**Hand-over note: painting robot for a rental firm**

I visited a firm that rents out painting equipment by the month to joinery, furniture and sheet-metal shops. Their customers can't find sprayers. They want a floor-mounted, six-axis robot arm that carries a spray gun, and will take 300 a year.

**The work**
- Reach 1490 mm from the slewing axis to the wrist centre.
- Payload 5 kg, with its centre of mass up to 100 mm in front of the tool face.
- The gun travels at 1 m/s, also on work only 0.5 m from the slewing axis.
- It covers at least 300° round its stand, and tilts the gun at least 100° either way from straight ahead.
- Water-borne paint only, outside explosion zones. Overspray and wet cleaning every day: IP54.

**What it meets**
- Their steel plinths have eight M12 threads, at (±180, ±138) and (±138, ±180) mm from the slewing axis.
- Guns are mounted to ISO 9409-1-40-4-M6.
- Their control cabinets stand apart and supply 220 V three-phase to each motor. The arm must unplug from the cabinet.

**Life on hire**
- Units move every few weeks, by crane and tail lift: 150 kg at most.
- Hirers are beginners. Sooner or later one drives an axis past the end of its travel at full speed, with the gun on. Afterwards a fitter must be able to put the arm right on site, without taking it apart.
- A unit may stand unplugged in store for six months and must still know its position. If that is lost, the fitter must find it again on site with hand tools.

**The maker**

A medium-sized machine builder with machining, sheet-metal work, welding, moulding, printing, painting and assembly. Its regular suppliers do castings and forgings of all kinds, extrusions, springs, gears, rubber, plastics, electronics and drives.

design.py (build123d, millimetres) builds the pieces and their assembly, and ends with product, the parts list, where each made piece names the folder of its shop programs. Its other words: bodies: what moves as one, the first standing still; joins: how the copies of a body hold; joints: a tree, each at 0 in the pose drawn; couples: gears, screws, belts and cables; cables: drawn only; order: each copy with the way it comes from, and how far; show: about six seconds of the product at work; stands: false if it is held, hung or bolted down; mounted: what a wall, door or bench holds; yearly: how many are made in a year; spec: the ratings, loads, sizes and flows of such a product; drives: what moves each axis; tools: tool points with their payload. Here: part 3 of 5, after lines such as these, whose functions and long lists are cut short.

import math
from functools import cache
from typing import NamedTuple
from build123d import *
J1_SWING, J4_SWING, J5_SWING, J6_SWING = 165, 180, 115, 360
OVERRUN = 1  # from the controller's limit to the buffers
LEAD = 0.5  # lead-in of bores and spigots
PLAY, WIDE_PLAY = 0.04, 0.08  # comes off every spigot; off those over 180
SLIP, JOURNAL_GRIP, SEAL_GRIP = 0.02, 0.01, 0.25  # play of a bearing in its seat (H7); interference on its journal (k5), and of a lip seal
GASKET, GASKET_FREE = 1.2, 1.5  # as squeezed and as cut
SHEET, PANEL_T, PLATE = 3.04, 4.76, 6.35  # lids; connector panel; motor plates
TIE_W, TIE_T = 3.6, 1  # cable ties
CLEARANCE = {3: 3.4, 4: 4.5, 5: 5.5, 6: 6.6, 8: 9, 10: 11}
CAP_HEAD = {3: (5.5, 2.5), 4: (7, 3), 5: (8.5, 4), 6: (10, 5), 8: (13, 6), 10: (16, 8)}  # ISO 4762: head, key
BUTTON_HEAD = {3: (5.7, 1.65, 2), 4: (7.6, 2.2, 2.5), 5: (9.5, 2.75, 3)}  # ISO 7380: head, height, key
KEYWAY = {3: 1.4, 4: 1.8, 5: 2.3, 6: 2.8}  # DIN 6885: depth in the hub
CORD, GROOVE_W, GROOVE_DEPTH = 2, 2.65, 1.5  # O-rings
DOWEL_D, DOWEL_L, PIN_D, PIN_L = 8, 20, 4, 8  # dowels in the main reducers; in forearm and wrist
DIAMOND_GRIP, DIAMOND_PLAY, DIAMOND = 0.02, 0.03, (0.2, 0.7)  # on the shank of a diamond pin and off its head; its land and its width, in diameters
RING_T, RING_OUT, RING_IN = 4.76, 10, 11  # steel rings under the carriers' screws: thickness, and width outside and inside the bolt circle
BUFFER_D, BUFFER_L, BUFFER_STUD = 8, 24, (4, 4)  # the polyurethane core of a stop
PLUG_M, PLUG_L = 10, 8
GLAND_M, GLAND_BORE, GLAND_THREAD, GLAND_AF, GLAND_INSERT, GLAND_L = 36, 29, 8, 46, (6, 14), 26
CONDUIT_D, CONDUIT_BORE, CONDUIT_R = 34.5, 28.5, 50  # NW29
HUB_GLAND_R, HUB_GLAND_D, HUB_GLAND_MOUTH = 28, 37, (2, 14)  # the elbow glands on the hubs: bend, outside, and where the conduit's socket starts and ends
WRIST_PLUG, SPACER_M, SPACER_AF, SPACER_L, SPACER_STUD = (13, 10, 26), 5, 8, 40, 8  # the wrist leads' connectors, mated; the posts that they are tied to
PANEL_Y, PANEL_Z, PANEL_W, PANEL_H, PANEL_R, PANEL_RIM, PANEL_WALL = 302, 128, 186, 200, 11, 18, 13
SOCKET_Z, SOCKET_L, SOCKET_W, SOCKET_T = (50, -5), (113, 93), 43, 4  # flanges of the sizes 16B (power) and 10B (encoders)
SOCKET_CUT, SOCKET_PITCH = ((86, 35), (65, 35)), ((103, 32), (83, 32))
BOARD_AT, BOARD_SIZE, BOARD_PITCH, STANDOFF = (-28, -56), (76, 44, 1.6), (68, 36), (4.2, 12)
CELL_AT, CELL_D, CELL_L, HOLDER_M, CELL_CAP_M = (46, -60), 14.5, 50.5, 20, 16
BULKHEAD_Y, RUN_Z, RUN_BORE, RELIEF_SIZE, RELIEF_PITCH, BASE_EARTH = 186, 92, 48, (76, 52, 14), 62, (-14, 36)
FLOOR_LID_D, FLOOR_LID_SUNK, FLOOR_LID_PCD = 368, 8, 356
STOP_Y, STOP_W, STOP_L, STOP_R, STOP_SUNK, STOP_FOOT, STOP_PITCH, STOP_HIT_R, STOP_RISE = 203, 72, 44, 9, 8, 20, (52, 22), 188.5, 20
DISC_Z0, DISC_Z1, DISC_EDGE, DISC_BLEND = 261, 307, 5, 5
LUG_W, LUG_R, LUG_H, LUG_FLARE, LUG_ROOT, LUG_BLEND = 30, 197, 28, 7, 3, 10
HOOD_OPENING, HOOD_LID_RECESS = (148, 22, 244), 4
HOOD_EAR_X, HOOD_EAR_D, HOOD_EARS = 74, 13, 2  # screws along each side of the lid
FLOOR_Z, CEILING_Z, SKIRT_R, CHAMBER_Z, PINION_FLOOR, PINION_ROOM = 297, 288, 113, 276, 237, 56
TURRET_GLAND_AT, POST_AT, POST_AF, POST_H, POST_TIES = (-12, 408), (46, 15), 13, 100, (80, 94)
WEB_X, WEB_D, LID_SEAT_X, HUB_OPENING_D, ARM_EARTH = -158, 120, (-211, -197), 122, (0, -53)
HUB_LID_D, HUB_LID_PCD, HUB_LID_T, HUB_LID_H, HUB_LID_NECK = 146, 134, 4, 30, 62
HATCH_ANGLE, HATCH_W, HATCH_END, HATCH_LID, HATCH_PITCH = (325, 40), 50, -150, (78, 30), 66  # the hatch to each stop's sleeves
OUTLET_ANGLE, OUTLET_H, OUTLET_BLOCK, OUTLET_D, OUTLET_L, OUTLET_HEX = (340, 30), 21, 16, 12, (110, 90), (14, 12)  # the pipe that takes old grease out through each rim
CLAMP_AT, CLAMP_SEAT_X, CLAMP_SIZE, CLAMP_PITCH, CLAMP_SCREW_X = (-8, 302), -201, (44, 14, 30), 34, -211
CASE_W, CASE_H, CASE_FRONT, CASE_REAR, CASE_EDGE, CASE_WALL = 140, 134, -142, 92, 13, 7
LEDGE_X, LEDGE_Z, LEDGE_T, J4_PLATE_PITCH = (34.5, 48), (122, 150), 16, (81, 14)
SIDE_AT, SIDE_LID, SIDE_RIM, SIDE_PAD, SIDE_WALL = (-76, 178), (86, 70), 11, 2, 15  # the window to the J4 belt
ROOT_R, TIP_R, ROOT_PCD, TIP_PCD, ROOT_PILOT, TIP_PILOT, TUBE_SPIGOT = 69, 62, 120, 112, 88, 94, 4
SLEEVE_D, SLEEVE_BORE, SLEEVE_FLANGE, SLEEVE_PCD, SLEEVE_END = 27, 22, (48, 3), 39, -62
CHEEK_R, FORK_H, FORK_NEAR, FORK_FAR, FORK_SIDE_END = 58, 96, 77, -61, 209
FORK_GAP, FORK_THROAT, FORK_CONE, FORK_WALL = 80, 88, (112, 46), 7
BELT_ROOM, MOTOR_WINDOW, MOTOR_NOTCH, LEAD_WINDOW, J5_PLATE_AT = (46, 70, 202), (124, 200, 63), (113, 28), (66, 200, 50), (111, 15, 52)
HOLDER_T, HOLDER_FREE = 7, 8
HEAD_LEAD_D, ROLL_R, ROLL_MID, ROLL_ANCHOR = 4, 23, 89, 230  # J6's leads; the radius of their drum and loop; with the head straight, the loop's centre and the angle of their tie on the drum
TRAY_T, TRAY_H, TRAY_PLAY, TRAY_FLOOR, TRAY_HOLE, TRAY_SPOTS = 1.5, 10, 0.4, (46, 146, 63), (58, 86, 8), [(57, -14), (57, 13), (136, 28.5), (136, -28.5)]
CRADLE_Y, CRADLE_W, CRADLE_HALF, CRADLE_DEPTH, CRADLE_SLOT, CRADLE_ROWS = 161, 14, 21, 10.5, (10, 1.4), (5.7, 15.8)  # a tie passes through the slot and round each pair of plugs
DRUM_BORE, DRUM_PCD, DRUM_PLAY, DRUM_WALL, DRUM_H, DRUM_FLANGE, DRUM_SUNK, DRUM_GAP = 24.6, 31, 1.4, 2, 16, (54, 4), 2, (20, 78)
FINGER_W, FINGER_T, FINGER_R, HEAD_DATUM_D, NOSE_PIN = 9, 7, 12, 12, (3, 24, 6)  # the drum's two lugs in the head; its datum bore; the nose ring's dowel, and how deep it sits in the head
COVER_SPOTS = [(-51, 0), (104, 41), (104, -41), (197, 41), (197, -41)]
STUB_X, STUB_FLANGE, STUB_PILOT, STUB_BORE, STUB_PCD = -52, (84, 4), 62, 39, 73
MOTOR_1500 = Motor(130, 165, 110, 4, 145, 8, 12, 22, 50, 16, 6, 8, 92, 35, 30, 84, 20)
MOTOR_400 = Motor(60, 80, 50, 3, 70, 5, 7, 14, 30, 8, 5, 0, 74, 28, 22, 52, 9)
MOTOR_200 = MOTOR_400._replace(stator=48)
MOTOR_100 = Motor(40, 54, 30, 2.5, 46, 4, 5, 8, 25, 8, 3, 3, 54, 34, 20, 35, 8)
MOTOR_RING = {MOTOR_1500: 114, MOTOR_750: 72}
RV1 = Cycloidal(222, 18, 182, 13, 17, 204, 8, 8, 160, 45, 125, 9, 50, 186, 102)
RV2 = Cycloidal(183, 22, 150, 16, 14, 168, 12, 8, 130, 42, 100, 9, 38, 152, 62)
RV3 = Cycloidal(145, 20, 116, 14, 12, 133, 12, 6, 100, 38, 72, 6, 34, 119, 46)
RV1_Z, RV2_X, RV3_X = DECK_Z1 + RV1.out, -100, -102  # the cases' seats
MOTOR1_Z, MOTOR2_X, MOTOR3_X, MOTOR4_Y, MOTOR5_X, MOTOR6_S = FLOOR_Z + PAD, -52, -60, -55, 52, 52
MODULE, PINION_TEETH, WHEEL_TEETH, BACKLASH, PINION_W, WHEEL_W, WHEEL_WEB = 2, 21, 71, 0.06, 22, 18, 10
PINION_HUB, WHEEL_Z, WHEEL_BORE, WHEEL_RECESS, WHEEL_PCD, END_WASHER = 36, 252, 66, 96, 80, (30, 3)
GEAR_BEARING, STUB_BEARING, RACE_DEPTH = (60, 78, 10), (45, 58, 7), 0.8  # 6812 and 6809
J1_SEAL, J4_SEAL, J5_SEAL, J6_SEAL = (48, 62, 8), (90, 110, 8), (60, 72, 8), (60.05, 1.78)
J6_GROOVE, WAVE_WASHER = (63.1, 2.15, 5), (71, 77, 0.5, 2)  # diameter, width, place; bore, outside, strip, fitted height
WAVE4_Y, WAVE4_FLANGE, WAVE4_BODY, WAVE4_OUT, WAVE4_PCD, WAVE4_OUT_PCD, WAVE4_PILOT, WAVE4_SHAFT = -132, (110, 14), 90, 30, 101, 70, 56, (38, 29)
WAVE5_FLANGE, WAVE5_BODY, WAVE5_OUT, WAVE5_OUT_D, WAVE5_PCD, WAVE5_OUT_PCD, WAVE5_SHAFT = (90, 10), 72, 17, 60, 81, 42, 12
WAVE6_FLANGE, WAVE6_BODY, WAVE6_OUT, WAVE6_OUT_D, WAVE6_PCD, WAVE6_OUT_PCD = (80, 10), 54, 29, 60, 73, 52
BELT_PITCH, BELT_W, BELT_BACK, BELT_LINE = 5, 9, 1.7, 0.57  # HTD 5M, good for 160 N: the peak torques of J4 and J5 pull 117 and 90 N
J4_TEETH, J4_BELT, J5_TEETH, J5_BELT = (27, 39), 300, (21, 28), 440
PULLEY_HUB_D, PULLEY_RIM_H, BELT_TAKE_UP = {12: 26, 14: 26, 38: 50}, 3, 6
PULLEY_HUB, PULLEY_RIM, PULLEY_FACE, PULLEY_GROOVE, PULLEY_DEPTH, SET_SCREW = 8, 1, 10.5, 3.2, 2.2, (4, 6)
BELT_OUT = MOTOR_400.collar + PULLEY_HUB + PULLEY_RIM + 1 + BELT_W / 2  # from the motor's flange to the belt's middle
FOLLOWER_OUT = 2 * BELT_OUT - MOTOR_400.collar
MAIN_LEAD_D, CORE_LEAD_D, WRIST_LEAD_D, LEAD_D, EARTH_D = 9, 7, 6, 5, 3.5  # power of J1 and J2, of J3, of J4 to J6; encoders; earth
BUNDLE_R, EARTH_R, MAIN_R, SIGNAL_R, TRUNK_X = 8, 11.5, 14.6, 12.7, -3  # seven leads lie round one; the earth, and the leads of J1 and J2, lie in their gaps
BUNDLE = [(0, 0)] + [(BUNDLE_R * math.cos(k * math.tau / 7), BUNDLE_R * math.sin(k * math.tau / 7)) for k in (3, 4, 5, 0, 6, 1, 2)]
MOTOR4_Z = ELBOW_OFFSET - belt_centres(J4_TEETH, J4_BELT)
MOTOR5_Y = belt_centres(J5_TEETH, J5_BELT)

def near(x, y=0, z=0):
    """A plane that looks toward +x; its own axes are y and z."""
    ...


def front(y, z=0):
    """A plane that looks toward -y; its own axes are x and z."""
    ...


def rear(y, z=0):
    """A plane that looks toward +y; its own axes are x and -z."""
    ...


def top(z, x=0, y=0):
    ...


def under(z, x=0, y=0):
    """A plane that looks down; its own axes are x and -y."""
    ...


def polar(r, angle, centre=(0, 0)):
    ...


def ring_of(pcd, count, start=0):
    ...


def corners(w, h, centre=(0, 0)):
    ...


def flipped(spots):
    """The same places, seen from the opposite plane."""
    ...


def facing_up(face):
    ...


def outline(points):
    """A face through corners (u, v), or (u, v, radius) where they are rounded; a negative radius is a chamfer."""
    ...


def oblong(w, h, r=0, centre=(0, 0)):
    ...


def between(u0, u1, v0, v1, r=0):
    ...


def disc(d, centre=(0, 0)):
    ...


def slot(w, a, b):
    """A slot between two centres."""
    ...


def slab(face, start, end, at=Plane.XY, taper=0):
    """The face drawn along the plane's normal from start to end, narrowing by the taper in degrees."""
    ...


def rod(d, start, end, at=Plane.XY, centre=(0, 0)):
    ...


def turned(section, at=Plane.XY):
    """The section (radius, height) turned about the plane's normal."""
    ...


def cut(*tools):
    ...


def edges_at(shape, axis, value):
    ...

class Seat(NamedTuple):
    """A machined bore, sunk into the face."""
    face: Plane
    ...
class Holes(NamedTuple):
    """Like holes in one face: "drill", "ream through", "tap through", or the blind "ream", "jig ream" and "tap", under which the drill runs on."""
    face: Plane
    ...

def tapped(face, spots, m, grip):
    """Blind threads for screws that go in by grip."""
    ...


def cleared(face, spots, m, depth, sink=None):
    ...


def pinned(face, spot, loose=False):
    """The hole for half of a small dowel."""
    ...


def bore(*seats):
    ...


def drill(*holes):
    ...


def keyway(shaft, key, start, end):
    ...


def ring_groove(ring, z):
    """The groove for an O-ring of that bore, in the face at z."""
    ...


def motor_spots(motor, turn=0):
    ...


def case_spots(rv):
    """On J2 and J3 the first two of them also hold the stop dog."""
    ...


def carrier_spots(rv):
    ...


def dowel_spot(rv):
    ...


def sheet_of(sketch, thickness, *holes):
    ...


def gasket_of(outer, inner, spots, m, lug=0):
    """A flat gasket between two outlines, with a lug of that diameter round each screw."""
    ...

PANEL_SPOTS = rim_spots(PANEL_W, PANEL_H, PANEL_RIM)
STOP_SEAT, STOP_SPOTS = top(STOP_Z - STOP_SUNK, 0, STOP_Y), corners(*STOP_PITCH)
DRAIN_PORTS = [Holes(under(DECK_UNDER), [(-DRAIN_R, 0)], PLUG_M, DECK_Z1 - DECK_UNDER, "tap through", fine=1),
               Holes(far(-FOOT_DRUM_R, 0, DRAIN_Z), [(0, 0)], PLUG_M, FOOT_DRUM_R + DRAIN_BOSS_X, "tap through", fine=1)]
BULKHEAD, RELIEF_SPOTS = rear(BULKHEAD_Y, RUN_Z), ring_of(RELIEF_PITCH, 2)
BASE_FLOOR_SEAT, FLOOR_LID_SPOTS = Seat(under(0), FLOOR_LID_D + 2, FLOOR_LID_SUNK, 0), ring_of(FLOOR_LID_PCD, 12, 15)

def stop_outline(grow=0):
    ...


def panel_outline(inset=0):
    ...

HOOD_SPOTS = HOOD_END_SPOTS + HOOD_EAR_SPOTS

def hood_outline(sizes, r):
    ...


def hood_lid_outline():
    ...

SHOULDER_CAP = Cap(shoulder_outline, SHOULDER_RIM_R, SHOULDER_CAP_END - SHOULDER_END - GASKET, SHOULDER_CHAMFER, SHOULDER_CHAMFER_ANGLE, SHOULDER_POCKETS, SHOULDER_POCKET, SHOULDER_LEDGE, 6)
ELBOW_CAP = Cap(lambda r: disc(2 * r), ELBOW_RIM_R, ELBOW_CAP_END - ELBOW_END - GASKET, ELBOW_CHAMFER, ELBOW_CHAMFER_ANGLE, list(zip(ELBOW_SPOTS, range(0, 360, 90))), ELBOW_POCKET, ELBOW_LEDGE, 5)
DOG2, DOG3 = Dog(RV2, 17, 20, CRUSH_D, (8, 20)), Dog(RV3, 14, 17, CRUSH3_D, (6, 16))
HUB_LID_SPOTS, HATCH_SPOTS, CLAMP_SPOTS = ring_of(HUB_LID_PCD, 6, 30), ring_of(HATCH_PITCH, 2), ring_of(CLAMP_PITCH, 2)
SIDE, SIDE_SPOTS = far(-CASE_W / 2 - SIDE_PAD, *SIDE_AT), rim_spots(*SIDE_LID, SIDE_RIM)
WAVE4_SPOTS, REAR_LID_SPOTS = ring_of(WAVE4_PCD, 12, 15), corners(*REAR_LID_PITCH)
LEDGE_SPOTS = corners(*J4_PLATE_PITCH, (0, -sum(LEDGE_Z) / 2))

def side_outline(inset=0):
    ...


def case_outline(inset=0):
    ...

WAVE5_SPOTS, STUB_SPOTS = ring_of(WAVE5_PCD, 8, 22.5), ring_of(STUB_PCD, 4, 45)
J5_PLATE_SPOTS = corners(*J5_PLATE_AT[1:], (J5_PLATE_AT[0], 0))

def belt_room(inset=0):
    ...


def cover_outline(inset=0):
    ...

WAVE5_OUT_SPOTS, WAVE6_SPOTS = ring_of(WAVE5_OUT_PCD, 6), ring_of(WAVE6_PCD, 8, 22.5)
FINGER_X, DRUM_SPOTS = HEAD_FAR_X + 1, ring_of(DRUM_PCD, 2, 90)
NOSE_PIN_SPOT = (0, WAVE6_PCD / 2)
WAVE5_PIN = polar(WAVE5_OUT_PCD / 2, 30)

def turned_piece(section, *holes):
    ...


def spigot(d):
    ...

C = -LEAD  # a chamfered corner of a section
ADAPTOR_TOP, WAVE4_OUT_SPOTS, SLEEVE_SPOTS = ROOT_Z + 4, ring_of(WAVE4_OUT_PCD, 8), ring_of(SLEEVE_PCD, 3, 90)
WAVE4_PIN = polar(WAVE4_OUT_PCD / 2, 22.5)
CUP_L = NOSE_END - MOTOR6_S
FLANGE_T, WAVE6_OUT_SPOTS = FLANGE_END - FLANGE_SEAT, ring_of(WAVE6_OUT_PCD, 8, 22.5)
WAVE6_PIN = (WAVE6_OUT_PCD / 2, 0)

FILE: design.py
# ---- J6's leads across J5: z = 0 is the fork's far face ----
# They come out through the stub, are tied to a drum on the head, and roll in a loop along a tray to a clip on the fork.
# From end to end of J5's range 25 to 255 degrees lie on the drum, and the loop's centre moves from 112 to 66. Nothing bends tighter than the drum.
ROLL_STROKE = ROLL_R * math.radians(J5_SWING) / 2
ROLL_LEVELS = [TRAY_T + (k + 0.5) * (HEAD_LEAD_D + 0.2) for k in (0, 1)]
DRUM_R, DRUM_FOOT = ROLL_R - HEAD_LEAD_D / 2, FORK_FAR - FINGER_X
DRUM_HOLES = cleared(top(-DRUM_SUNK), DRUM_SPOTS, 3, -DRUM_FOOT - DRUM_SUNK)
DRUM_TIE_PLANE = Plane(Rot(0, 0, ROLL_ANCHOR) * Plane.XZ.location)
CLIP_T, CLIP_W = 1, 10


def make_lead_drum():
    """Its shank passes through the stub and is screwed to the head. The leads leave its bore through a gap in the barrel."""
    shank, inner, (flange, t) = (STUB_BORE - DRUM_PLAY) / 2, DRUM_R - DRUM_WALL, DRUM_FLANGE
    with BuildPart() as part:
        add(turned_piece([(DRUM_BORE / 2, DRUM_FOOT, 0.8), (shank, DRUM_FOOT, C), (shank, -t), (flange / 2, -t, C), (flange / 2, TRAY_T, 1), (DRUM_R, TRAY_T), (DRUM_R, DRUM_H, C), (inner, DRUM_H, C),
                          (inner, -DRUM_SUNK), (DRUM_BORE / 2, -DRUM_SUNK, 0.4)], DRUM_HOLES))
        cut(slab(outline([(0, 0), *[polar(flange, ROLL_ANCHOR + angle) for angle in DRUM_GAP]]), TRAY_T, DRUM_H))
        cut(*[slab(between(inner - 2, flange, z, z + way * (TIE_T + 0.6)), -TIE_W / 2 - 0.5, TIE_W / 2 + 0.5, DRUM_TIE_PLANE) for z, way in ((TRAY_T, -1), (TRAY_H, 1))])
        drill(DRUM_HOLES._replace(face=top(TRAY_T), d=CAP_HEAD[3][0] + 0.5, depth=TRAY_T + DRUM_SUNK))
    return part.part


def tray_outline(grow=0):
    """Round the drum, and along the loop's whole stroke."""
    half = ROLL_R + HEAD_LEAD_D / 2 + TRAY_PLAY + grow
    with BuildSketch() as shape:
        Circle(DRUM_FLANGE[0] / 2 + 2.5 + grow)
        add(slot(2 * half, (0, 0), (ROLL_MID + ROLL_STROKE + 2, 0)))
        fillet(shape.vertices().filter_by(lambda v: 1 < v.X < ROLL_R), 10 - grow)
    return facing_up(shape.face())


def make_lead_tray():
    """Its floor and wall guide the loop; the cradle at its rear end hangs in the fork's window and takes the four plugs."""
    (first, last, width), clip_y, end = TRAY_FLOOR, TRAY_SPOTS[0][0], CRADLE_Y + CRADLE_W / 2
    with BuildPart() as part:
        add([slab(tray_outline(TRAY_T), 0, TRAY_H), slab(between(first, last, -width / 2, width / 2, 3), 0, TRAY_T)])
        cut(slab(tray_outline(), TRAY_T, TRAY_H), rod(DRUM_FLANGE[0] + DRUM_PLAY, 0, TRAY_T), slab(between(*TRAY_HOLE[:2], -TRAY_HOLE[2] / 2, TRAY_HOLE[2] / 2, 3), 0, TRAY_T))
        cut(slab(between(clip_y - CLIP_W / 2 - 1, clip_y + CLIP_W / 2 + 1, 0, -width), TRAY_T, TRAY_H))
        add([slab(between(last - CRADLE_W, end, side * CRADLE_HALF, side * (CRADLE_HALF + TRAY_T)), -CRADLE_DEPTH - TRAY_T, TRAY_T) for side in (1, -1)])
        add(slab(between(end - CRADLE_W, end, -CRADLE_HALF, CRADLE_HALF), -CRADLE_DEPTH - TRAY_T, -CRADLE_DEPTH))
        cut(slab(oblong(*CRADLE_SLOT, 0, (CRADLE_Y, 0)), -CRADLE_DEPTH - TRAY_T, -CRADLE_DEPTH))
        drill(cleared(top(TRAY_T), TRAY_SPOTS, 3, TRAY_T))
    return part.part


# ---- J1 spur stage ----
def gear_outline(teeth):
    """Involute teeth of 20 degrees, the first on +x."""
    pitch_r, angle = MODULE * teeth / 2, math.radians(20)
    base_r, root_r, tip_r = pitch_r * math.cos(angle), pitch_r - 1.25 * MODULE, pitch_r + MODULE

    def half(r):
        roll = math.acos(min(1, base_r / r))
        return math.degrees((math.pi * MODULE / 2 - BACKLASH) / (2 * pitch_r) + math.tan(angle) - angle - math.tan(roll) + roll)

    start = max(base_r, root_r)
    radii, step = [start + (tip_r - start) * k / 4 for k in range(5)], 360 / teeth
    with BuildSketch() as shape:
        with BuildLine():
            for middle in (step * k for k in range(teeth)):
                for way in (-1, 1):
                    Spline([polar(r, middle + way * half(r)) for r in radii])
                    if root_r < start:
                        Line(polar(root_r, middle + way * half(start)), polar(start, middle + way * half(start)))
                ThreePointArc(*[polar(tip_r, middle + way * half(tip_r)) for way in (-1, 0, 1)])
                ThreePointArc(*[polar(root_r, middle + a) for a in (half(start), step / 2, step - half(start))])
        make_face()
    return facing_up(shape.face())


def tip_radius(teeth):
    return MODULE * (teeth + 2) / 2


def toothed(section, teeth, start, end, *holes):
    with BuildPart() as part:
        add(turned_piece(section, *holes))
        cut(slab(disc(2 * tip_radius(teeth) + 4).cut(gear_outline(teeth)).face(), start, end))
    return part.part


PINION_L = MOTOR_1500.shaft_l - MOTOR_1500.collar + 0.5
PINION_SECTION = [(MOTOR_1500.shaft / 2, 0, C), (PINION_HUB / 2, 0, C), (PINION_HUB / 2, PINION_L - PINION_W), (tip_radius(PINION_TEETH), PINION_L - PINION_W),
                  (tip_radius(PINION_TEETH), PINION_L), (MOTOR_1500.shaft / 2, PINION_L, C)]
WHEEL_SECTION = [(WHEEL_BORE / 2, 0, C), (tip_radius(WHEEL_TEETH), 0), (tip_radius(WHEEL_TEETH), WHEEL_W), (WHEEL_RECESS / 2, WHEEL_W, C), (WHEEL_RECESS / 2, WHEEL_WEB, 1), (WHEEL_BORE / 2, WHEEL_WEB, C)]
WHEEL_SPOTS = ring_of(WHEEL_PCD, 6)
WHEEL_HOLES = cleared(top(WHEEL_WEB), WHEEL_SPOTS, 5, WHEEL_WEB)


def make_pinion():
    with BuildPart() as part:
        add(toothed(PINION_SECTION, PINION_TEETH, PINION_L - PINION_W, PINION_L))
        cut(keyway(MOTOR_1500.shaft, MOTOR_1500.key, 0, PINION_L))
    return part.part


def make_centre_gear():
    return toothed(WHEEL_SECTION, WHEEL_TEETH, 0, WHEEL_W, WHEEL_HOLES)


# ---- Belt stages ----
class Pulley(NamedTuple):
    """Hub, one rim, then the teeth. The two pulleys of a belt face opposite ways, so their rims guide it."""
    teeth: int
    bore: float
    key: int

    @property
    def r(self):
        return self.teeth * BELT_PITCH / (2 * math.pi) - BELT_LINE

    @property
    def groove_r(self):
        return self.r - PULLEY_DEPTH + PULLEY_GROOVE / 2

    def section(self):
        hub, rim, face = PULLEY_HUB_D[self.bore] / 2, round(self.r + PULLEY_RIM_H), PULLEY_HUB + PULLEY_RIM
        return [(self.bore / 2, 0, C), (hub, 0, C), (hub, PULLEY_HUB), (rim, PULLEY_HUB), (rim, face), (self.r, face), (self.r, PULLEY_L), (self.bore / 2, PULLEY_L, C)]

    def holes(self):
        hub = PULLEY_HUB_D[self.bore] / 2
        return Holes(rear(hub, PULLEY_HUB / 2), [(0, 0)], SET_SCREW[0], hub - self.bore / 2 + 1, "tap through")

    def set_screw(self):
        return rear((self.bore - PLAY / 2) / 2 + SET_SCREW[1], PULLEY_HUB / 2).location

    def finished(self):
        with BuildPart() as part:
            add(turned_piece(self.section(), self.holes()))
            with BuildSketch(top(PULLEY_L)):
                with PolarLocations(self.groove_r + PULLEY_GROOVE / 2, self.teeth):
                    SlotCenterToCenter(PULLEY_GROOVE, PULLEY_GROOVE)
            extrude(amount=-PULLEY_FACE, mode=Mode.SUBTRACT)
            cut(keyway(self.bore, self.key, 0, PULLEY_L))
        return part.part


PULLEY_L = PULLEY_HUB + PULLEY_RIM + PULLEY_FACE
J4_PULLEYS = Pulley(J4_TEETH[0], MOTOR_400.shaft, MOTOR_400.key), Pulley(J4_TEETH[1], WAVE4_SHAFT[0], 4)
J5_PULLEYS = Pulley(J5_TEETH[0], MOTOR_200.shaft, MOTOR_200.key), Pulley(J5_TEETH[1], WAVE5_SHAFT, 4)


def make_j4_motor_pulley():
    return J4_PULLEYS[0].finished()


def make_j4_pulley():
    return J4_PULLEYS[1].finished()


def make_j5_motor_pulley():
    return J5_PULLEYS[0].finished()


def make_j5_pulley():
    return J5_PULLEYS[1].finished()


def motor_plate(shape, spots, m, pitch=0):
    """It carries a belt's motor, and slides on its slots to tension the belt. With a pitch, two screws share each slot."""
    with BuildSketch() as plate:
        add(shape)
        Circle(MOTOR_400.pilot / 2 + 0.1, mode=Mode.SUBTRACT)
        with Locations(spots):
            SlotCenterToCenter(BELT_TAKE_UP + pitch, CLEARANCE[m], rotation=90, mode=Mode.SUBTRACT)
    return plate.sketch


PLATE_HOLES = Holes(top(PLATE), motor_spots(MOTOR_400), MOTOR_400.screw, PLATE, "tap through")
J4_PLATE_SPOTS = [(u, -v - MOTOR4_Z) for u, v in LEDGE_SPOTS]
J5_PLATE_SLOTS = [(v, u - MOTOR5_Y) for u, v in J5_PLATE_SPOTS]


def j4_plate_blank():
    half, low, high = MOTOR_400.side / 2 + 1, LEDGE_Z[0] - MOTOR4_Z, LEDGE_Z[1] + 4 - MOTOR4_Z
    side = [(half, -half, 3), (half, low - 12, 3), (LEDGE_X[1], low, 3), (LEDGE_X[1], high, 3), (half + 2, high, 3), (half - 6, half + 2, 3)]
    slots = [(way * J4_PLATE_PITCH[0] / 2, sum(LEDGE_Z) / 2 - MOTOR4_Z) for way in (-1, 1)]
    return motor_plate(outline(side + [(-u, v, r) for u, v, r in reversed(side)]), slots, 5, J4_PLATE_PITCH[1])


def j5_plate_blank():
    half = BELT_ROOM[1] / 2 - 2
    return motor_plate(between(-half, half, J5_PLATE_SLOTS[1][1] - 11, MOTOR_200.side / 2 + 2, 5), J5_PLATE_SLOTS, 4)


def make_j4_plate():
    return sheet_of(j4_plate_blank(), PLATE, PLATE_HOLES)


def make_j5_plate():
    return sheet_of(j5_plate_blank(), PLATE, PLATE_HOLES)


# ---- J1 stop: a wedge on a foot that is sunk into the base. Its flanks are parallel to the lug's where the two meet ----
STOP_H, STOP_ANGLE = DISC_Z0 + STOP_RISE - STOP_SEAT.origin.Z, 180 - J1_SWING - OVERRUN
STOP_FLANKS = [Plane(Pos(0, -STOP_Y, STOP_H - STOP_RISE / 2) * Rot(0, 0, -side * STOP_ANGLE) * Pos(-side * LUG_W / 2, STOP_HIT_R, 0) * Rot(0, 0, -side * LUG_FLARE) * Pos(-side * BUFFER_L, 0, 0) * Rot(0, side * 90, 0))
               for side in (1, -1)]
STOP_HOLES = cleared(top(STOP_FOOT), STOP_SPOTS, 8, STOP_FOOT, (13.5, 8.5))
BUMPER_HOLES = [tapped(flank, [(0, 0)], *BUFFER_STUD) for flank in STOP_FLANKS]


def stop_wedge(grow=0):
    at, lean, end = STOP_FLANKS[0].origin, math.radians(STOP_ANGLE + LUG_FLARE), STOP_L / 2 - PLAY + grow
    side = [(at.X + grow / math.cos(lean) + (v - at.Y) * math.tan(lean), v, 1 + grow) for v in (-end, end)]
    return outline(side + [(-u, v, r) for u, v, r in reversed(side)])


def make_stop_block():
    with BuildPart() as part:
        extrude(stop_outline(-PLAY), STOP_FOOT)
        chamfer(edges_at(part, Axis.Z, 0), LEAD)
        add(slab(stop_wedge(), STOP_FOOT, STOP_H))
        drill(STOP_HOLES, *BUMPER_HOLES)
    return part.part


# ---- Lids and gaskets ----
def pierced(shape, *holes):
    """A blank with round holes: (spots, diameter)."""
    with BuildSketch() as blank:
        add(shape)
        for spots, d in holes:
            with Locations(spots):
                Circle(d / 2, mode=Mode.SUBTRACT)
    return blank.sketch


def pressure_ring_blank(rv):
    """It spreads the 38 kN of each M10 screw, to 100 MPa on the casting."""
    return pierced(disc(rv.carrier_pcd + 2 * RING_OUT), ([(0, 0)], rv.carrier_pcd - 2 * RING_IN), (carrier_spots(rv), CLEARANCE[10]))


def make_j1_pressure_ring():
    return sheet_of(pressure_ring_blank(RV1), RING_T)


def make_j2_pressure_ring():
    return sheet_of(pressure_ring_blank(RV2), RING_T)


def make_j3_pressure_ring():
    return sheet_of(pressure_ring_blank(RV3), RING_T)


SOCKET_SPOTS = [spot for z, pitch in zip(SOCKET_Z, SOCKET_PITCH) for spot in corners(*pitch, (0, z))]
STANDOFF_SPOTS = corners(*BOARD_PITCH, BOARD_AT)
PANEL_HOLES = [Holes(top(PANEL_T), SOCKET_SPOTS, 4, PANEL_T, "tap through"), Holes(top(PANEL_T), STANDOFF_SPOTS, STANDOFF[0], PANEL_T), Holes(top(PANEL_T), [CELL_AT], HOLDER_M, PANEL_T, "tap through")]


def panel_blank():
    with BuildSketch() as blank:
        add(pierced(panel_outline(), (PANEL_SPOTS, CLEARANCE[5])))
        add([oblong(*size, 2, (0, z)) for z, size in zip(SOCKET_Z, SOCKET_CUT)], mode=Mode.SUBTRACT)
    return blank.sketch


def hatch_lid_blank():
    return pierced(oblong(*HATCH_LID, 2), (HATCH_SPOTS, CLEARANCE[4]))


def floor_lid_blank():
    return pierced(disc(FLOOR_LID_D), (FLOOR_LID_SPOTS, CLEARANCE[5]))


def side_lid_blank():
    return pierced(side_outline(), (SIDE_SPOTS, CLEARANCE[4]))


def make_side_lid():
    return sheet_of(side_lid_blank(), SHEET)


def make_side_gasket():
    return sheet_of(gasket_of(side_outline(), side_outline(SIDE_RIM), SIDE_SPOTS, 4), GASKET_FREE)


def make_floor_lid():
    return sheet_of(floor_lid_blank(), SHEET)


def make_floor_gasket():
    return sheet_of(gasket_of(disc(FLOOR_LID_D), disc(2 * FLOOR_LID_PCD - FLOOR_LID_D), FLOOR_LID_SPOTS, 5), GASKET_FREE)


def make_panel():
    return sheet_of(panel_blank(), PANEL_T, *PANEL_HOLES)


def make_hatch_lid():
    return sheet_of(hatch_lid_blank(), SHEET)


def make_panel_gasket():
    return sheet_of(gasket_of(panel_outline(), panel_outline(PANEL_RIM), PANEL_SPOTS, 5), GASKET_FREE)


def make_hood_gasket():
    return sheet_of(gasket_of(hood_lid_outline(), hood_outline(HOOD_OPENING, 14), HOOD_SPOTS, 5, HOOD_EAR_D), GASKET_FREE)


def make_hub_gasket():
    return sheet_of(gasket_of(disc(HUB_LID_D), disc(HUB_OPENING_D), HUB_LID_SPOTS, 4), GASKET_FREE)


def make_shoulder_gasket():
    return sheet_of(SHOULDER_CAP.gasket(), GASKET_FREE)


def make_elbow_gasket():
    return sheet_of(ELBOW_CAP.gasket(), GASKET_FREE)


def make_rear_gasket():
    with BuildSketch() as shape:
        add(case_outline(0.5))
        add(case_outline(CASE_WALL), mode=Mode.SUBTRACT)
        add([between(u * 0.88, u * 1.2, v * 0.88, v * 1.2, 5) for u, v in REAR_LID_SPOTS])
    return sheet_of(pierced(shape.sketch, (REAR_LID_SPOTS, CLEARANCE[4])), GASKET_FREE)


def make_cover_gasket():
    return sheet_of(gasket_of(cover_outline(), belt_room(), COVER_SPOTS, 4), GASKET_FREE)


# Each wrist lead's diameter and place in the lead holder: power and encoder of J5, then of J6.
HELD_LEADS = [(d, (u, side * v)) for u, v in zip((-35, -33), CRADLE_ROWS) for d, side in ((WRIST_LEAD_D, 1), (LEAD_D, -1))]


def make_lead_holder():
    """Squeezed between tube and fork, it grips the wrist's leads, so that J4 twists them and not their plugs. They go in through its slits."""
    with BuildSketch() as shape:
        Circle(TIP_PILOT / 2 - 0.3)
        for d, (u, v) in HELD_LEADS:
            add([disc(d, (u, v)), between(u, math.copysign(TIP_PILOT, u), v - 0.5, v + 0.5)], mode=Mode.SUBTRACT)
    return sheet_of(shape.sketch, HOLDER_FREE)


def make_battery_board():
    """It feeds the six encoders from the cell, each through its own diode and resistor."""
    return sheet_of(pierced(oblong(*BOARD_SIZE[:2], 2), (corners(*BOARD_PITCH), 3.2)), BOARD_SIZE[2])


# ---- Bought units ----
def hexagon(across):
    return outline(ring_of(across / math.cos(math.pi / 6), 6))


def key_on(shaft, key, start, end):
    """A parallel key to DIN 6885, on +x."""
    return slab(between(shaft / 2 - key / 2, shaft / 2 + KEYWAY[key] - 0.2, -(key - PLAY) / 2, (key - PLAY) / 2), start, end)


def motor_body(m):
    """Square, with its corners cut back for the flange screws."""
    return oblong(m.side, m.side, -(m.side - (m.pcd / 2 - CAP_HEAD[m.screw][0] / 2 - 0.5) * math.sqrt(2)))


def socket_places(m):
    """The middles of the power and the encoder socket, and their size."""
    y = (m.side + m.socket) / 2
    return (m.socket * 0.6, y, m.socket - m.stator), (-m.socket * 0.6, y, -m.stator - m.brake - m.encoder / 2), m.socket


def socket_block(m, which):
    x, y, z = socket_places(m)[which]
    return slab(between(x - m.socket / 2, x + m.socket / 2, m.side / 4, y + m.socket / 2, 1), z - m.socket * 0.6, z + m.socket * 0.6)


def make_stator(m):
    journal, room = m.shaft / 2 + 2.1, m.side / 4 + 0.5
    with BuildPart() as part:
        add(slab(oblong(m.side, m.side).intersect(disc(m.corner))[0], -m.flange, 0))
        add([turned([(0, 0), (spigot(m.pilot), 0), (spigot(m.pilot), m.pilot_h, C), (0, m.pilot_h)]), slab(motor_body(m), -m.stator, -m.flange), socket_block(m, 0)])
        cut(turned([(0, m.pilot_h), (journal, m.pilot_h), (journal, -m.flange - 4), (room, -m.flange - 4), (room, 8 - m.stator), (journal, 8 - m.stator), (journal, -m.stator), (0, -m.stator)]))
        drill(cleared(top(0), motor_spots(m), m.screw, m.flange))
        if m in MOTOR_RING:
            cut(ring_groove(MOTOR_RING[m], 0))
    return part.part


def rotor_holes(m):
    return [tapped(top(m.shaft_l), [(0, 0)], m.end_screw, 2.2 * m.end_screw)] if m.end_screw else []

def make_rotor(m):
    """Its parallel key is drawn in one with the shaft"""
    r, journal, iron, tail = (m.shaft - PLAY / 2) / 2, m.shaft / 2 + 2, m.side / 4, -m.stator - m.brake - m.encoder / 2
    with BuildPart() as part:
        add(turned_piece([(0, m.shaft_l), (r, m.shaft_l, C), (r, m.collar), (journal, m.collar), (journal, -m.flange - 4.1), (iron, -m.flange - 4.1), (iron, 8.1 - m.stator), (journal, 8.1 - m.stator),
                          (journal, -m.stator - m.brake), (m.shaft / 4, -m.stator - m.brake), (m.shaft / 4, tail), (0, tail)], *rotor_holes(m)))
        add(key_on(m.shaft, m.key, m.collar + 1, m.shaft_l - 2) if not m.end_screw else key_on(m.shaft, m.key, m.collar + 1, m.shaft_l - 2).cut(rod(m.end_screw + 1, 0, m.shaft_l)))
    return part.part


def make_brake(m):
    with BuildPart() as part:
        add(slab(motor_body(m), -m.stator - m.brake, -m.stator))
        chamfer(edges_at(part, Axis.Z, -m.stator) + edges_at(part, Axis.Z, -m.stator - m.brake), 0.8)
        cut(rod(m.shaft + 4.4, -m.stator - m.brake, -m.stator))
    return part.part


def make_encoder(m):
    z = -m.stator - m.brake
    with BuildPart() as part:
        add([turned([(0, z - m.encoder), (m.encoder_d / 2, z - m.encoder, 2), (m.encoder_d / 2, z), (0, z)]), socket_block(m, 1)])
        cut(rod(m.shaft + 4.4, z - 1, z), rod(m.shaft / 2 + 0.4, z - m.encoder / 2 - 1, z))
    return part.part


def make_case(rv):
    r, body, end = spigot(rv.carrier) + 0.1, spigot(rv.body), rv.flange_t + rv.nose
    with BuildPart() as part:
        add(turned_piece([(r, -rv.pilot_h), (body, -rv.pilot_h, -1), (body, 0), (rv.flange / 2, 0, C), (rv.flange / 2, rv.flange_t, C), (body, rv.flange_t), (body, end, -1), (r, end),
                          (r, rv.flange_t), (r + 4, rv.flange_t), (r + 4, 0), (r, 0)], cleared(top(rv.flange_t), case_spots(rv), rv.screw, rv.flange_t)))
        cut(ring_groove(rv.ring, 0))
        if rv is not RV1:
            drill((DOG2 if rv is RV2 else DOG3).case_holes())
    return part.part


def carrier_holes(rv):
    return tapped(top(rv.out), carrier_spots(rv), 10, 19)


def make_carrier(rv):
    r, back = spigot(rv.carrier), -rv.pilot_h
    with BuildPart() as part:
        add(turned_piece([(rv.bore / 2, back), (r, back), (r, 0.1), (r + 4, 0.1), (r + 4, rv.flange_t - 0.1), (r, rv.flange_t - 0.1), (r, rv.out, C), (rv.bore / 2, rv.out)],
                         carrier_holes(rv), Holes(top(rv.out), dowel_spot(rv), DOWEL_D, DOWEL_L / 2, "ream")))
        cut(ring_groove(rv.carrier_ring, rv.out))
        if rv is RV1:
            bore(Seat(under(back), GEAR_BEARING[1] + SLIP, GEAR_BEARING[2] + 2), Seat(under(back), GEAR_BEARING[1] - 6, GEAR_BEARING[2] + 4, 0))
            cut(rod(6, back, rv.out, centre=DRAIN_PORTS[0].spots[0]))
    return part.part


INPUT_WEB = 9  # from the motor shaft's end to the head of its end screw


def make_input_gear(rv, m):
    """The reducer's first pinion, in the motor's frame. Its teeth are left off"""
    r, seat, head = rv.bore / 2 - 1, m.shaft_l + INPUT_WEB, CAP_HEAD[m.end_screw][0] / 2 + 0.5
    with BuildPart() as part:
        add(turned_piece([(m.shaft / 2, m.collar, C), (r, m.collar, C), (r, seat), (head + 5, seat), (head + 5, seat + 22, C), (head, seat + 22), (head, seat), (CLEARANCE[m.end_screw] / 2, seat),
                          (CLEARANCE[m.end_screw] / 2, m.shaft_l + 0.5), (m.shaft / 2, m.shaft_l + 0.5)]))
        cut(keyway(m.shaft, m.key, m.collar, m.shaft_l))
    return part.part


LOWER_BEARING_Z = RV1_Z + RV1.pilot_h - GEAR_BEARING[2] - 2
SUN_HOLES = Holes(top(WHEEL_Z), WHEEL_SPOTS, 5, 8, "tap through")


def make_sun():
    """The J1 reducer's hollow input. Its teeth are left off"""
    r, shoulder, low, high = (GEAR_BEARING[0] + JOURNAL_GRIP) / 2, GEAR_BEARING[0] / 2 + 2, LOWER_BEARING_Z + GEAR_BEARING[2], CHAMBER_Z + GEAR_BEARING[2]
    return turned_piece([(r - 4, LOWER_BEARING_Z - 1), (r, LOWER_BEARING_Z - 1, C), (r, low), (shoulder, low), (shoulder, low + 3), (r + 5, low + 3), (r + 5, WHEEL_Z - 8), (WHEEL_RECESS / 2 - 2, WHEEL_Z - 8),
                         (WHEEL_RECESS / 2 - 2, WHEEL_Z), (spigot(WHEEL_BORE), WHEEL_Z), (spigot(WHEEL_BORE), CHAMBER_Z - 2, C), (shoulder, CHAMBER_Z - 2), (shoulder, CHAMBER_Z), (r, CHAMBER_Z), (r, high, C), (r - 4, high)], SUN_HOLES)


# Strain wave units: the circular spline with the outer race, the flexspline with the inner race, and the wave generator.
WAVE4_HOLES, WAVE5_HOLES, WAVE6_HOLES = tapped(top(WAVE4_OUT), WAVE4_OUT_SPOTS, 5, 10), tapped(under(-WAVE5_OUT), WAVE5_OUT_SPOTS, 5, 8), tapped(top(WAVE6_OUT), WAVE6_OUT_SPOTS, 4, 8)
J4_PULLEY_Z, J5_PULLEY_Z = WAVE4_Y - MOTOR4_Y + FOLLOWER_OUT, FOLLOWER_OUT
WAVE_PIN_HOLES = pinned(WAVE4_HOLES.face, WAVE4_PIN, loose=True), pinned(WAVE5_HOLES.face, *flipped([WAVE5_PIN]), loose=True), pinned(WAVE6_HOLES.face, WAVE6_PIN, loose=True)
J5_SEAL_Z = FORK_GAP / 2 + J5_SEAL[2] - MOTOR5_X


def make_wave4_spline():
    body, (flange, t) = spigot(WAVE4_BODY), WAVE4_FLANGE
    return turned_piece([(19.2, -26), (30, -26), (30, -20), (body, -20, C), (body, 0), (flange / 2 - 0.2, 0, C), (flange / 2 - 0.2, t), (38, t), (38, -16), (19.2, -16)], cleared(top(t), WAVE4_SPOTS, 4, t))


def make_wave4_output():
    r, t, floor = WAVE4_SHAFT[1] / 2, WAVE4_FLANGE[1], WAVE4_OUT - 3
    return turned_piece([(r, floor), (WAVE4_PILOT / 2, floor), (WAVE4_PILOT / 2, WAVE4_OUT, C), (WAVE4_BODY / 2, WAVE4_OUT, C), (WAVE4_BODY / 2, t + 0.2), (37.9, t + 0.2), (37.9, -15), (36, -15), (36, t), (r, t)], WAVE4_HOLES, WAVE_PIN_HOLES[0])


def make_wave4_generator():
    r, bore_r, end = (WAVE4_SHAFT[0] - PLAY / 2) / 2, WAVE4_SHAFT[1] / 2, WAVE4_Y - SLEEVE_END + 1
    with BuildPart() as part:
        add(turned_piece([(bore_r, end), (r, end, C), (r, J4_PULLEY_Z), (r + 2, J4_PULLEY_Z), (r + 2, -26.2), (r, -26.2), (r, -14), (35.8, -14), (35.8, -2), (r, -2), (r, 13), (bore_r, 13)]))
        add(key_on(WAVE4_SHAFT[0], J4_PULLEYS[1].key, J4_PULLEY_Z - PULLEY_L + 1, J4_PULLEY_Z - 1))
    return part.part


def make_wave5_spline():
    body, (flange, t), r = spigot(WAVE5_BODY), WAVE5_FLANGE, WAVE5_SHAFT / 2 + 2.1
    return turned_piece([(r, 15), (28, 15, -1), (28, t), (flange / 2, t, C), (flange / 2, 0), (body, 0), (body, J5_SEAL_Z + 0.5, C), (28.1, J5_SEAL_Z + 0.5), (28.1, 8), (r, 8)], cleared(top(t), WAVE5_SPOTS, 4, t))


def make_wave5_output():
    r = spigot(WAVE5_OUT_D)
    return turned_piece([(0, -WAVE5_OUT), (r, -WAVE5_OUT, C), (r, J5_SEAL_Z + 0.3), (28, J5_SEAL_Z + 0.3), (28, 7.5), (26, 7.5), (26, -3), (0, -3)], WAVE5_HOLES, WAVE_PIN_HOLES[1])


def make_wave5_generator():
    r, seat = (WAVE5_SHAFT - PLAY / 2) / 2, J5_PULLEY_Z - PULLEY_L
    with BuildPart() as part:
        add(turned_piece([(0, -2), (25.8, -2), (25.8, 7), (WAVE5_SHAFT / 2 + 2, 7), (WAVE5_SHAFT / 2 + 2, seat), (r, seat), (r, J5_PULLEY_Z + 2, C), (0, J5_PULLEY_Z + 2)]))
        add(key_on(WAVE5_SHAFT, J5_PULLEYS[1].key, seat + 1, J5_PULLEY_Z - 1))
    return part.part


def make_wave6_spline():
    body, (flange, t) = spigot(WAVE6_BODY), WAVE6_FLANGE
    return turned_piece([(24.1, -10), (body, -10, C), (body, 0), (spigot(flange), 0), (spigot(flange), t, C), (WAVE6_OUT_D / 2, t), (WAVE6_OUT_D / 2, 12), (24.1, 12)], cleared(top(t), WAVE6_SPOTS, 3, t),
                        Holes(top(t), [NOSE_PIN_SPOT], NOSE_PIN[0] + 0.2, t))


def make_wave6_output():
    r = spigot(WAVE6_OUT_D)
    return turned_piece([(22.5, -9), (24, -9), (24, 12.2), (r, 12.2), (r, WAVE6_OUT, C), (0, WAVE6_OUT), (0, 12), (22.5, 12)], WAVE6_HOLES, WAVE_PIN_HOLES[2])


def make_wave6_generator():
    """In the motor's frame."""
    m = MOTOR_100
    with BuildPart() as part:
        add(turned_piece([(m.shaft / 2, m.collar, C), (8, m.collar), (8, CUP_L - 9), (22.3, CUP_L - 9), (22.3, m.shaft_l + 4), (CLEARANCE[3] / 2, m.shaft_l + 4), (CLEARANCE[3] / 2, m.shaft_l + 0.5), (m.shaft / 2, m.shaft_l + 0.5)]))
        cut(keyway(m.shaft, m.key, m.collar, m.shaft_l))
    return part.part


def make_belt(pulleys, centres):
    """Round the motor's pulley at the origin and the other at +y, in the motor's frame. Its teeth are left off"""
    lean = math.degrees(math.asin((pulleys[1].r - pulleys[0].r) / centres))

    def loop(grow):
        (a, b), upper = (p.r + grow for p in pulleys), (0, centres)
        lower_arc, upper_arc = [polar(a, angle) for angle in (180 + lean, 270, -lean)], [polar(b, angle, upper) for angle in (-lean, 90, 180 + lean)]
        return facing_up(Face(Wire([Edge.make_three_point_arc(*lower_arc), Edge.make_line(lower_arc[2], upper_arc[0]), Edge.make_three_point_arc(*upper_arc), Edge.make_line(upper_arc[2], lower_arc[0])])))

    with BuildPart() as part:
        add(slab(loop(BELT_BACK), BELT_OUT - BELT_W / 2, BELT_OUT + BELT_W / 2))
        cut(slab(loop(0), 0, 2 * BELT_OUT))
    return part.part


def race(r, w, gap=0):
    """The groove in a bearing's inner ring, or the row of balls that runs in it."""
    return [(r + gap, w / 4), (r + gap - RACE_DEPTH, w / 4 + RACE_DEPTH), (r + gap - RACE_DEPTH, 3 * w / 4 - RACE_DEPTH), (r + gap, 3 * w / 4)]


def make_inner_ring(size):
    r, t, w = size[0] / 2, (size[1] - size[0]) / 6, size[2]
    return turned_piece([(r, 0, -0.3), (r + t, 0), *race(r + t, w), (r + t, w), (r, w, -0.3)])


def make_outer_ring(size):
    """With the balls and both seals."""
    r, t, w, gap = size[1] / 2, (size[1] - size[0]) / 6, size[2], 0.03
    return turned_piece([(r - 2 * t + gap, 0.5), (r - t, 0.5), (r - t, 0), (r, 0, -0.3), (r, w, -0.3), (r - t, w), (r - t, w - 0.5), (r - 2 * t + gap, w - 0.5), *race(r - 2 * t, w, gap)[::-1]])


def make_lip_seal(size):
    """Its lip, toward -z, is drawn a little into the shaft."""
    r, outer, w = size[0] / 2, (size[1] + SEAL_GRIP) / 2, size[2]
    return turned_piece([(outer, 0, C), (outer, w), (r + 0.6, w), (r - 0.2, 2), (r + 2.5, 1), (r + 2.5, w - 2), (outer - 1.5, w - 2), (outer - 1.5, 0)])


def make_x_ring():
    """Its four lobes are drawn a little into shaft and groove."""
    r, half = (WAVE6_OUT_D + J6_GROOVE[0]) / 4, J6_SEAL[1] / 2
    lobes = [(r + i * half, j * half) for i, j in ((1, 1), (-1, 1), (-1, -1), (1, -1))]
    with BuildPart() as part:
        with BuildSketch(Plane.XZ):
            add(outline([(*lobe, 0.4) for lobe in lobes]))
            with Locations([polar(half + 0.35, angle, (r, 0)) for angle in range(0, 360, 90)]):
                Circle(0.55, mode=Mode.SUBTRACT)
        revolve(axis=Axis.Z)
    return part.part


def make_wave_washer():
    """It presses the centre gear's bearings against the carrier, and is drawn 0.15 into each face."""
    inner, outer, strip, height = WAVE_WASHER
    rise = (height - strip) / 2
    rims = [Edge.make_spline([Vector(*polar(d / 2, angle), rise + (rise + 0.15) * math.sin(math.radians(4 * angle))) for angle in (22.5 * k for k in range(16))], periodic=True) for d in (inner, outer)]
    with BuildPart() as part:
        add(Solid.extrude(Face.make_surface_from_curves(*rims), (0, 0, strip)))
    return part.part


def make_o_ring(bore_d):
    with BuildPart() as part:
        Torus((bore_d + CORD) / 2, CORD / 2)
    return part.part


@cache
def make_screw(standard, m, length):
    with BuildPart() as part:
        if standard == "ISO4762":
            (head, key), height = CAP_HEAD[m], m
            add(turned([(0, -length), (m / 2, -length, -0.12 * m), (m / 2, 0), (head / 2, 0), (head / 2, height, -0.08 * m), (0, height)]))
        else:
            head, height, key = BUTTON_HEAD[m]
            add(turned([(0, -length), (m / 2, -length, -0.12 * m), (m / 2, 0), (head / 2, 0), (head / 2, 0.15 * height), (0.45 * head, 0.4 * height), (0.2 * head, height), (0, height)]))
        cut(slab(hexagon(key), 0.45 * height, height))
    return part.part


def make_headless(m, length, key):
    """A set screw or a pipe plug; its top is z = 0."""
    with BuildPart() as part:
        add(turned([(0, -length), (m / 2, -length, -0.12 * m), (m / 2, 0), (0, 0)]))
        cut(slab(hexagon(key), -0.4 * length, 0))
    return part.part


def make_dowel(d, length):
    return turned_piece([(0, 0), (d / 2, 0, -d / 10), (d / 2, length, -d / 10), (0, length)])


def make_diamond_pin(d, length):
    """One half is pressed in. The other is relieved toward the spigot's axis, along x, so that it clocks the piece and leaves the centring to the spigot."""
    land, width = [share * d / 2 for share in DIAMOND]
    with BuildSketch() as relief:
        Circle(d)
        with BuildSketch(mode=Mode.SUBTRACT):
            add(outline([(width, 0), (land, d / 2), (-land, d / 2), (-width, 0), (-land, -d / 2), (land, -d / 2)]))
            Circle((d - DIAMOND_PLAY) / 2, mode=Mode.INTERSECT)
    with BuildPart() as part:
        add(make_dowel(d + DIAMOND_GRIP, length))
        cut(slab(relief.face(), length / 2, length))
    return part.part


def make_tube(outer, inner, length):
    """A washer, a sleeve or a stand-off."""
    return turned_piece([(inner / 2, 0), (outer / 2, 0), (outer / 2, length), (inner / 2, length)])


def make_buffer(d, height, m, stud):
    """A polyurethane cylinder on a steel stud."""
    with BuildPart() as part:
        add(turned([(0, -stud), (m / 2, -stud, C), (m / 2, 0), (d / 2, 0), (d / 2, height, 1.5), (0, height)]))
    return part.part


EYE_COLLAR, EYE_RING, EYE_STUD = (25, 8), (45, 25), 17  # DIN 580 M10


def make_eye():
    with BuildPart() as part:
        add(turned([(0, -EYE_STUD), (5, -EYE_STUD, -1), (5, 0), (EYE_COLLAR[0] / 2, 0), (EYE_COLLAR[0] / 2, 3), (6, EYE_COLLAR[1] + 1), (0, EYE_COLLAR[1] + 1)]))
        with Locations(near(0, 0, EYE_RING[0] / 2 + 2).location):
            Torus(sum(EYE_RING) / 4, (EYE_RING[0] - EYE_RING[1]) / 4)
    return part.part


# Each lead's diameter and place in the bundle: power and encoder, motor by motor.
ARM_LEADS = [(CORE_LEAD_D if k == 0 else LEAD_D if k % 2 else WRIST_LEAD_D, spot) for k, spot in enumerate(BUNDLE)]
EARTH_LEAD = (EARTH_D, polar(EARTH_R, 180))
TURRET_LEADS = [(d, polar(r, side * gap * 360 / 7)) for side in (1, -1) for d, r, gap in ((MAIN_LEAD_D, MAIN_R, 0.5), (LEAD_D, SIGNAL_R, 1.5))]
POST_LEADS = [(d, polar((POST_AF + d) / 2 + 1, angle)) for (d, _), angle in zip(TURRET_LEADS, (190, 150, 240, 280))]
CLAMP_THREADS = tapped(under(0), CLAMP_SPOTS, 5, 10)
# On the elbow's posts, whose y points down: the forearm's four leads, and their four plugs.
LOOM_LEADS = [(d, (side * (d + 0.1) / 2, (SPACER_AF + d + 0.1) / 2 + row * (WRIST_LEAD_D + 0.1))) for (d, _), (side, row) in zip(HELD_LEADS, ((1, 0), (1, 1), (-1, 0), (-1, 1)))]
LOOM_PLUGS = [(side * WRIST_PLUG[0] / 2, SPACER_AF / 2 + (row + 0.5) * WRIST_PLUG[1]) for side, row in ((-1, 0), (-1, 1), (1, 0), (1, 1))]


def make_strain_relief():
    """A split frame whose rubber insert grips every lead where the harness leaves the connector box."""
    w, h, t = RELIEF_SIZE
    with BuildPart() as part:
        extrude(oblong(w, h, 6), t)
        cut(*[rod(d + 0.1, 0, t, centre=(TRUNK_X + u, -v)) for d, (u, v) in [*TURRET_LEADS, *ARM_LEADS, EARTH_LEAD]])
        drill(cleared(top(t), RELIEF_SPOTS, 5, t))
    return part.part


def make_arm_clamp(leads):
    """A split block whose rubber insert grips every lead halfway up the lower arm. It bears at z = 0, and the leads run along y."""
    w, length, h = CLAMP_SIZE
    with BuildPart() as part:
        extrude(oblong(w, length, 2), h)
        cut(*[rod(d + 0.1, -length, length, front(0), spot) for d, spot in leads])
        drill(CLAMP_THREADS)
    return part.part


def make_post(across, height, m, length):
    """Leads are tied to it, so that a joint's twist ends there and not at their plugs."""
    with BuildPart() as part:
        add([slab(hexagon(across), 0, height), turned([(0, -length), (m / 2, -length, -m / 8), (m / 2, 0), (0, 0)])])
    return part.part


def make_tie(cores, leads=()):
    """A cable tie round these outlines and the leads. Its head is left off"""
    with BuildSketch() as held:
        add([*cores, *[disc(d + 0.1, spot) for d, spot in leads]])
        make_hull()
    with BuildPart() as part:
        with BuildSketch():
            offset(held.sketch, TIE_T)
            add(held.sketch, mode=Mode.SUBTRACT)
        extrude(amount=TIE_W / 2, both=True)
    return part.part


def make_wrist_plug():
    """A crimp plug in its socket, with the latch. Either half passes through the drum's bore, and through the J4 sleeve beside the other three leads."""
    w, h, length = WRIST_PLUG
    with BuildPart() as part:
        add([slab(oblong(w, h), -length / 2, 4), slab(oblong(w - 1, h - 3, 0, (0, -1)), 4, length / 2), slab(between(-2, 2, h / 2 - 1.2, h / 2), 4, length / 2 - 1)])
    return part.part


def make_hub_gland(leads):
    """An elbow fitting: the conduit is locked in its mouth, toward +x, and the insert in its hexagon grips each lead."""
    neck, (floor, mouth) = GLAND_INSERT[0], HUB_GLAND_MOUTH
    outlet = near(HUB_GLAND_R, 0, neck + HUB_GLAND_R)
    with BuildPart() as part:
        with BuildSketch(top(neck)):
            Circle(HUB_GLAND_D / 2)
            Circle(GLAND_BORE / 2, mode=Mode.SUBTRACT)
        revolve(axis=Axis((HUB_GLAND_R, 0, neck), (0, 1, 0)), revolution_arc=90)
        add([rod(GLAND_M, -GLAND_THREAD, 0), slab(hexagon(GLAND_AF), 0, neck)])
        add(turned([(GLAND_BORE / 2, 0), (GLAND_AF / 2 - 3, 0, -1), (GLAND_AF / 2 - 3, mouth, 1), (CONDUIT_D / 2 + 0.05, mouth, C), (CONDUIT_D / 2 + 0.05, floor), (GLAND_BORE / 2, floor)], outlet))
        bore(Seat(under(-GLAND_THREAD), GLAND_BORE, GLAND_THREAD, 2))
        cut(*[rod(d + 0.1, 0, neck, centre=spot) for d, spot in leads])
    return part.part


def make_gland(leads):
    """A conduit fitting: the conduit is locked in its mouth, and its insert grips each lead."""
    barrel = GLAND_AF / 2 - 1.5
    with BuildPart() as part:
        add([rod(GLAND_M, -GLAND_THREAD, 0), slab(hexagon(GLAND_AF), 0, GLAND_INSERT[0]), turned([(0, 0), (barrel, 0), (barrel, GLAND_L, 2), (0, GLAND_L)])])
        bore(Seat(under(-GLAND_THREAD), GLAND_BORE, GLAND_THREAD + GLAND_INSERT[0], 2), Seat(top(GLAND_L), CONDUIT_D + 0.1, GLAND_L - GLAND_INSERT[1]))
        cut(*[rod(d + 0.1, 0, GLAND_L, centre=spot) for d, spot in leads])
    return part.part


def make_hose(path, d, bore_d):
    """A conduit's corrugations are left off"""
    with BuildPart() as part:
        with BuildSketch(Plane(path @ 0, z_dir=path % 0)):
            Circle(d / 2)
            Circle(bore_d / 2, mode=Mode.SUBTRACT)
        sweep(path=path)
    return part.part


HOSE_D, HOSE_BORE, HOSE_R, FITTING_STUD, FITTING_L, FITTING_FLOOR = 8, 6, 40, 6, 16, 4


def make_hose_fitting():
    return turned_piece([(2.5, -FITTING_STUD), (PLUG_M / 2, -FITTING_STUD, C), (PLUG_M / 2, 0), (6, 0), (6, FITTING_L, C), (HOSE_D / 2, FITTING_L), (HOSE_D / 2, FITTING_FLOOR), (2.5, FITTING_FLOOR)])


OUTLET_PORT = Holes(near(OUTLET_BLOCK / 2 + 2, 0, OUTLET_H), [(0, 0)], PLUG_M, FITTING_STUD + 1, "tap through", fine=1)


def make_outlet_elbow():
    """It is screwed into the hub's web, on the joint's axis; its port looks to +x."""
    half = OUTLET_BLOCK / 2
    with BuildPart() as part:
        add([turned([(0, -FITTING_STUD), (PLUG_M / 2, -FITTING_STUD, C), (PLUG_M / 2, 0), (0, 0)]), slab(between(-half, half + 2, -half, half, 2), 0, OUTLET_H + half - 1)])
        cut(rod(HOSE_BORE, -FITTING_STUD, OUTLET_H + HOSE_BORE / 2 + 1), rod(HOSE_BORE - 1, 0, half, near(0, 0, OUTLET_H)))
        drill(OUTLET_PORT)
    return part.part


def outlet_thread(length):
    return Holes(top(length), [(0, 0)], PLUG_M, PLUG_L + 2, "tap through", fine=1)


def make_outlet_pipe(length):
    """It goes in from outside, through the hub's rim, and takes the plug."""
    with BuildPart() as part:
        add([turned([(0, -FITTING_STUD), (PLUG_M / 2, -FITTING_STUD, C), (PLUG_M / 2, 0), (OUTLET_D / 2, 0, C), (OUTLET_D / 2, length), (0, length)]), slab(hexagon(OUTLET_HEX[0]), length - OUTLET_HEX[1], length)])
        cut(rod(HOSE_BORE, -FITTING_STUD, length))
        drill(outlet_thread(length))
    return part.part


SOCKET_BACK, SOCKET_H, SOCKET_FLOOR = 12, 26, 12
UPRIGHT = (Align.CENTER, Align.CENTER, Align.MIN)


def socket_housing(k):
    """A bulkhead housing with the key that lets its plug in one way round; the flange bears at z = 0."""
    w, h = SOCKET_CUT[k]
    with BuildPart() as part:
        add([slab(oblong(SOCKET_L[k], SOCKET_W, 4), 0, SOCKET_T), slab(oblong(w + 6, SOCKET_W, 4), 0, SOCKET_H), slab(oblong(w - 2, h - 1, 2), -SOCKET_BACK, 0)])
        cut(slab(oblong(w, h, 2), SOCKET_FLOOR, SOCKET_H))
        add(slab(oblong(4, 4, 0, (w / 4, h / 2)), SOCKET_FLOOR, SOCKET_H - 1))
        drill(cleared(top(SOCKET_T), corners(*SOCKET_PITCH[k]), 4, SOCKET_T))
    return part.part


def make_power_socket():
    """Pins: a module of three heavy and four light ones for each of J1 and J2, and one of twenty for the other motors."""
    with BuildPart() as part:
        add(socket_housing(0))
        for u, d, columns, rows, pitch in ((-27, 4, 1, 3, 9), (-21, 1.6, 1, 4, 7), (-12, 4, 1, 3, 9), (-6, 1.6, 1, 4, 7), (15, 2.5, 4, 5, 6)):
            with Locations(top(SOCKET_FLOOR, u)):
                with GridLocations(pitch, pitch, columns, rows):
                    Cylinder(d / 2, 9, align=UPRIGHT)
    return part.part


def make_encoder_socket():
    """Female, so that the battery's poles can't be touched."""
    with BuildPart() as part:
        add([socket_housing(1), slab(oblong(SOCKET_CUT[1][0] - 14, SOCKET_CUT[1][1] - 7, 2), SOCKET_FLOOR, SOCKET_H - 2)])
        with Locations(top(SOCKET_FLOOR + 3)):
            with GridLocations(6.5, 4.4, 7, 6):
                Cylinder(0.9, SOCKET_H, align=UPRIGHT, mode=Mode.SUBTRACT)
    return part.part


def make_socket_gasket(k):
    return sheet_of(gasket_of(oblong(SOCKET_L[k], SOCKET_W, 4), oblong(*SOCKET_CUT[k], 2), corners(*SOCKET_PITCH[k]), 4), GASKET_FREE)


# The cell's holder bears on the panel at z = 0; its cap screws in from outside.
HOLDER_NECK, HOLDER_THREAD, CELL_TOP = 6, 8, -1
CELL_FOOT = CELL_TOP - CELL_L
HOLDER_BACK = CELL_FOOT - 5


def make_cell():
    return turned_piece([(0, CELL_FOOT), (CELL_D / 2, CELL_FOOT, 1), (CELL_D / 2, CELL_TOP - 1, 1), (2.5, CELL_TOP - 1), (2.5, CELL_TOP), (0, CELL_TOP)])
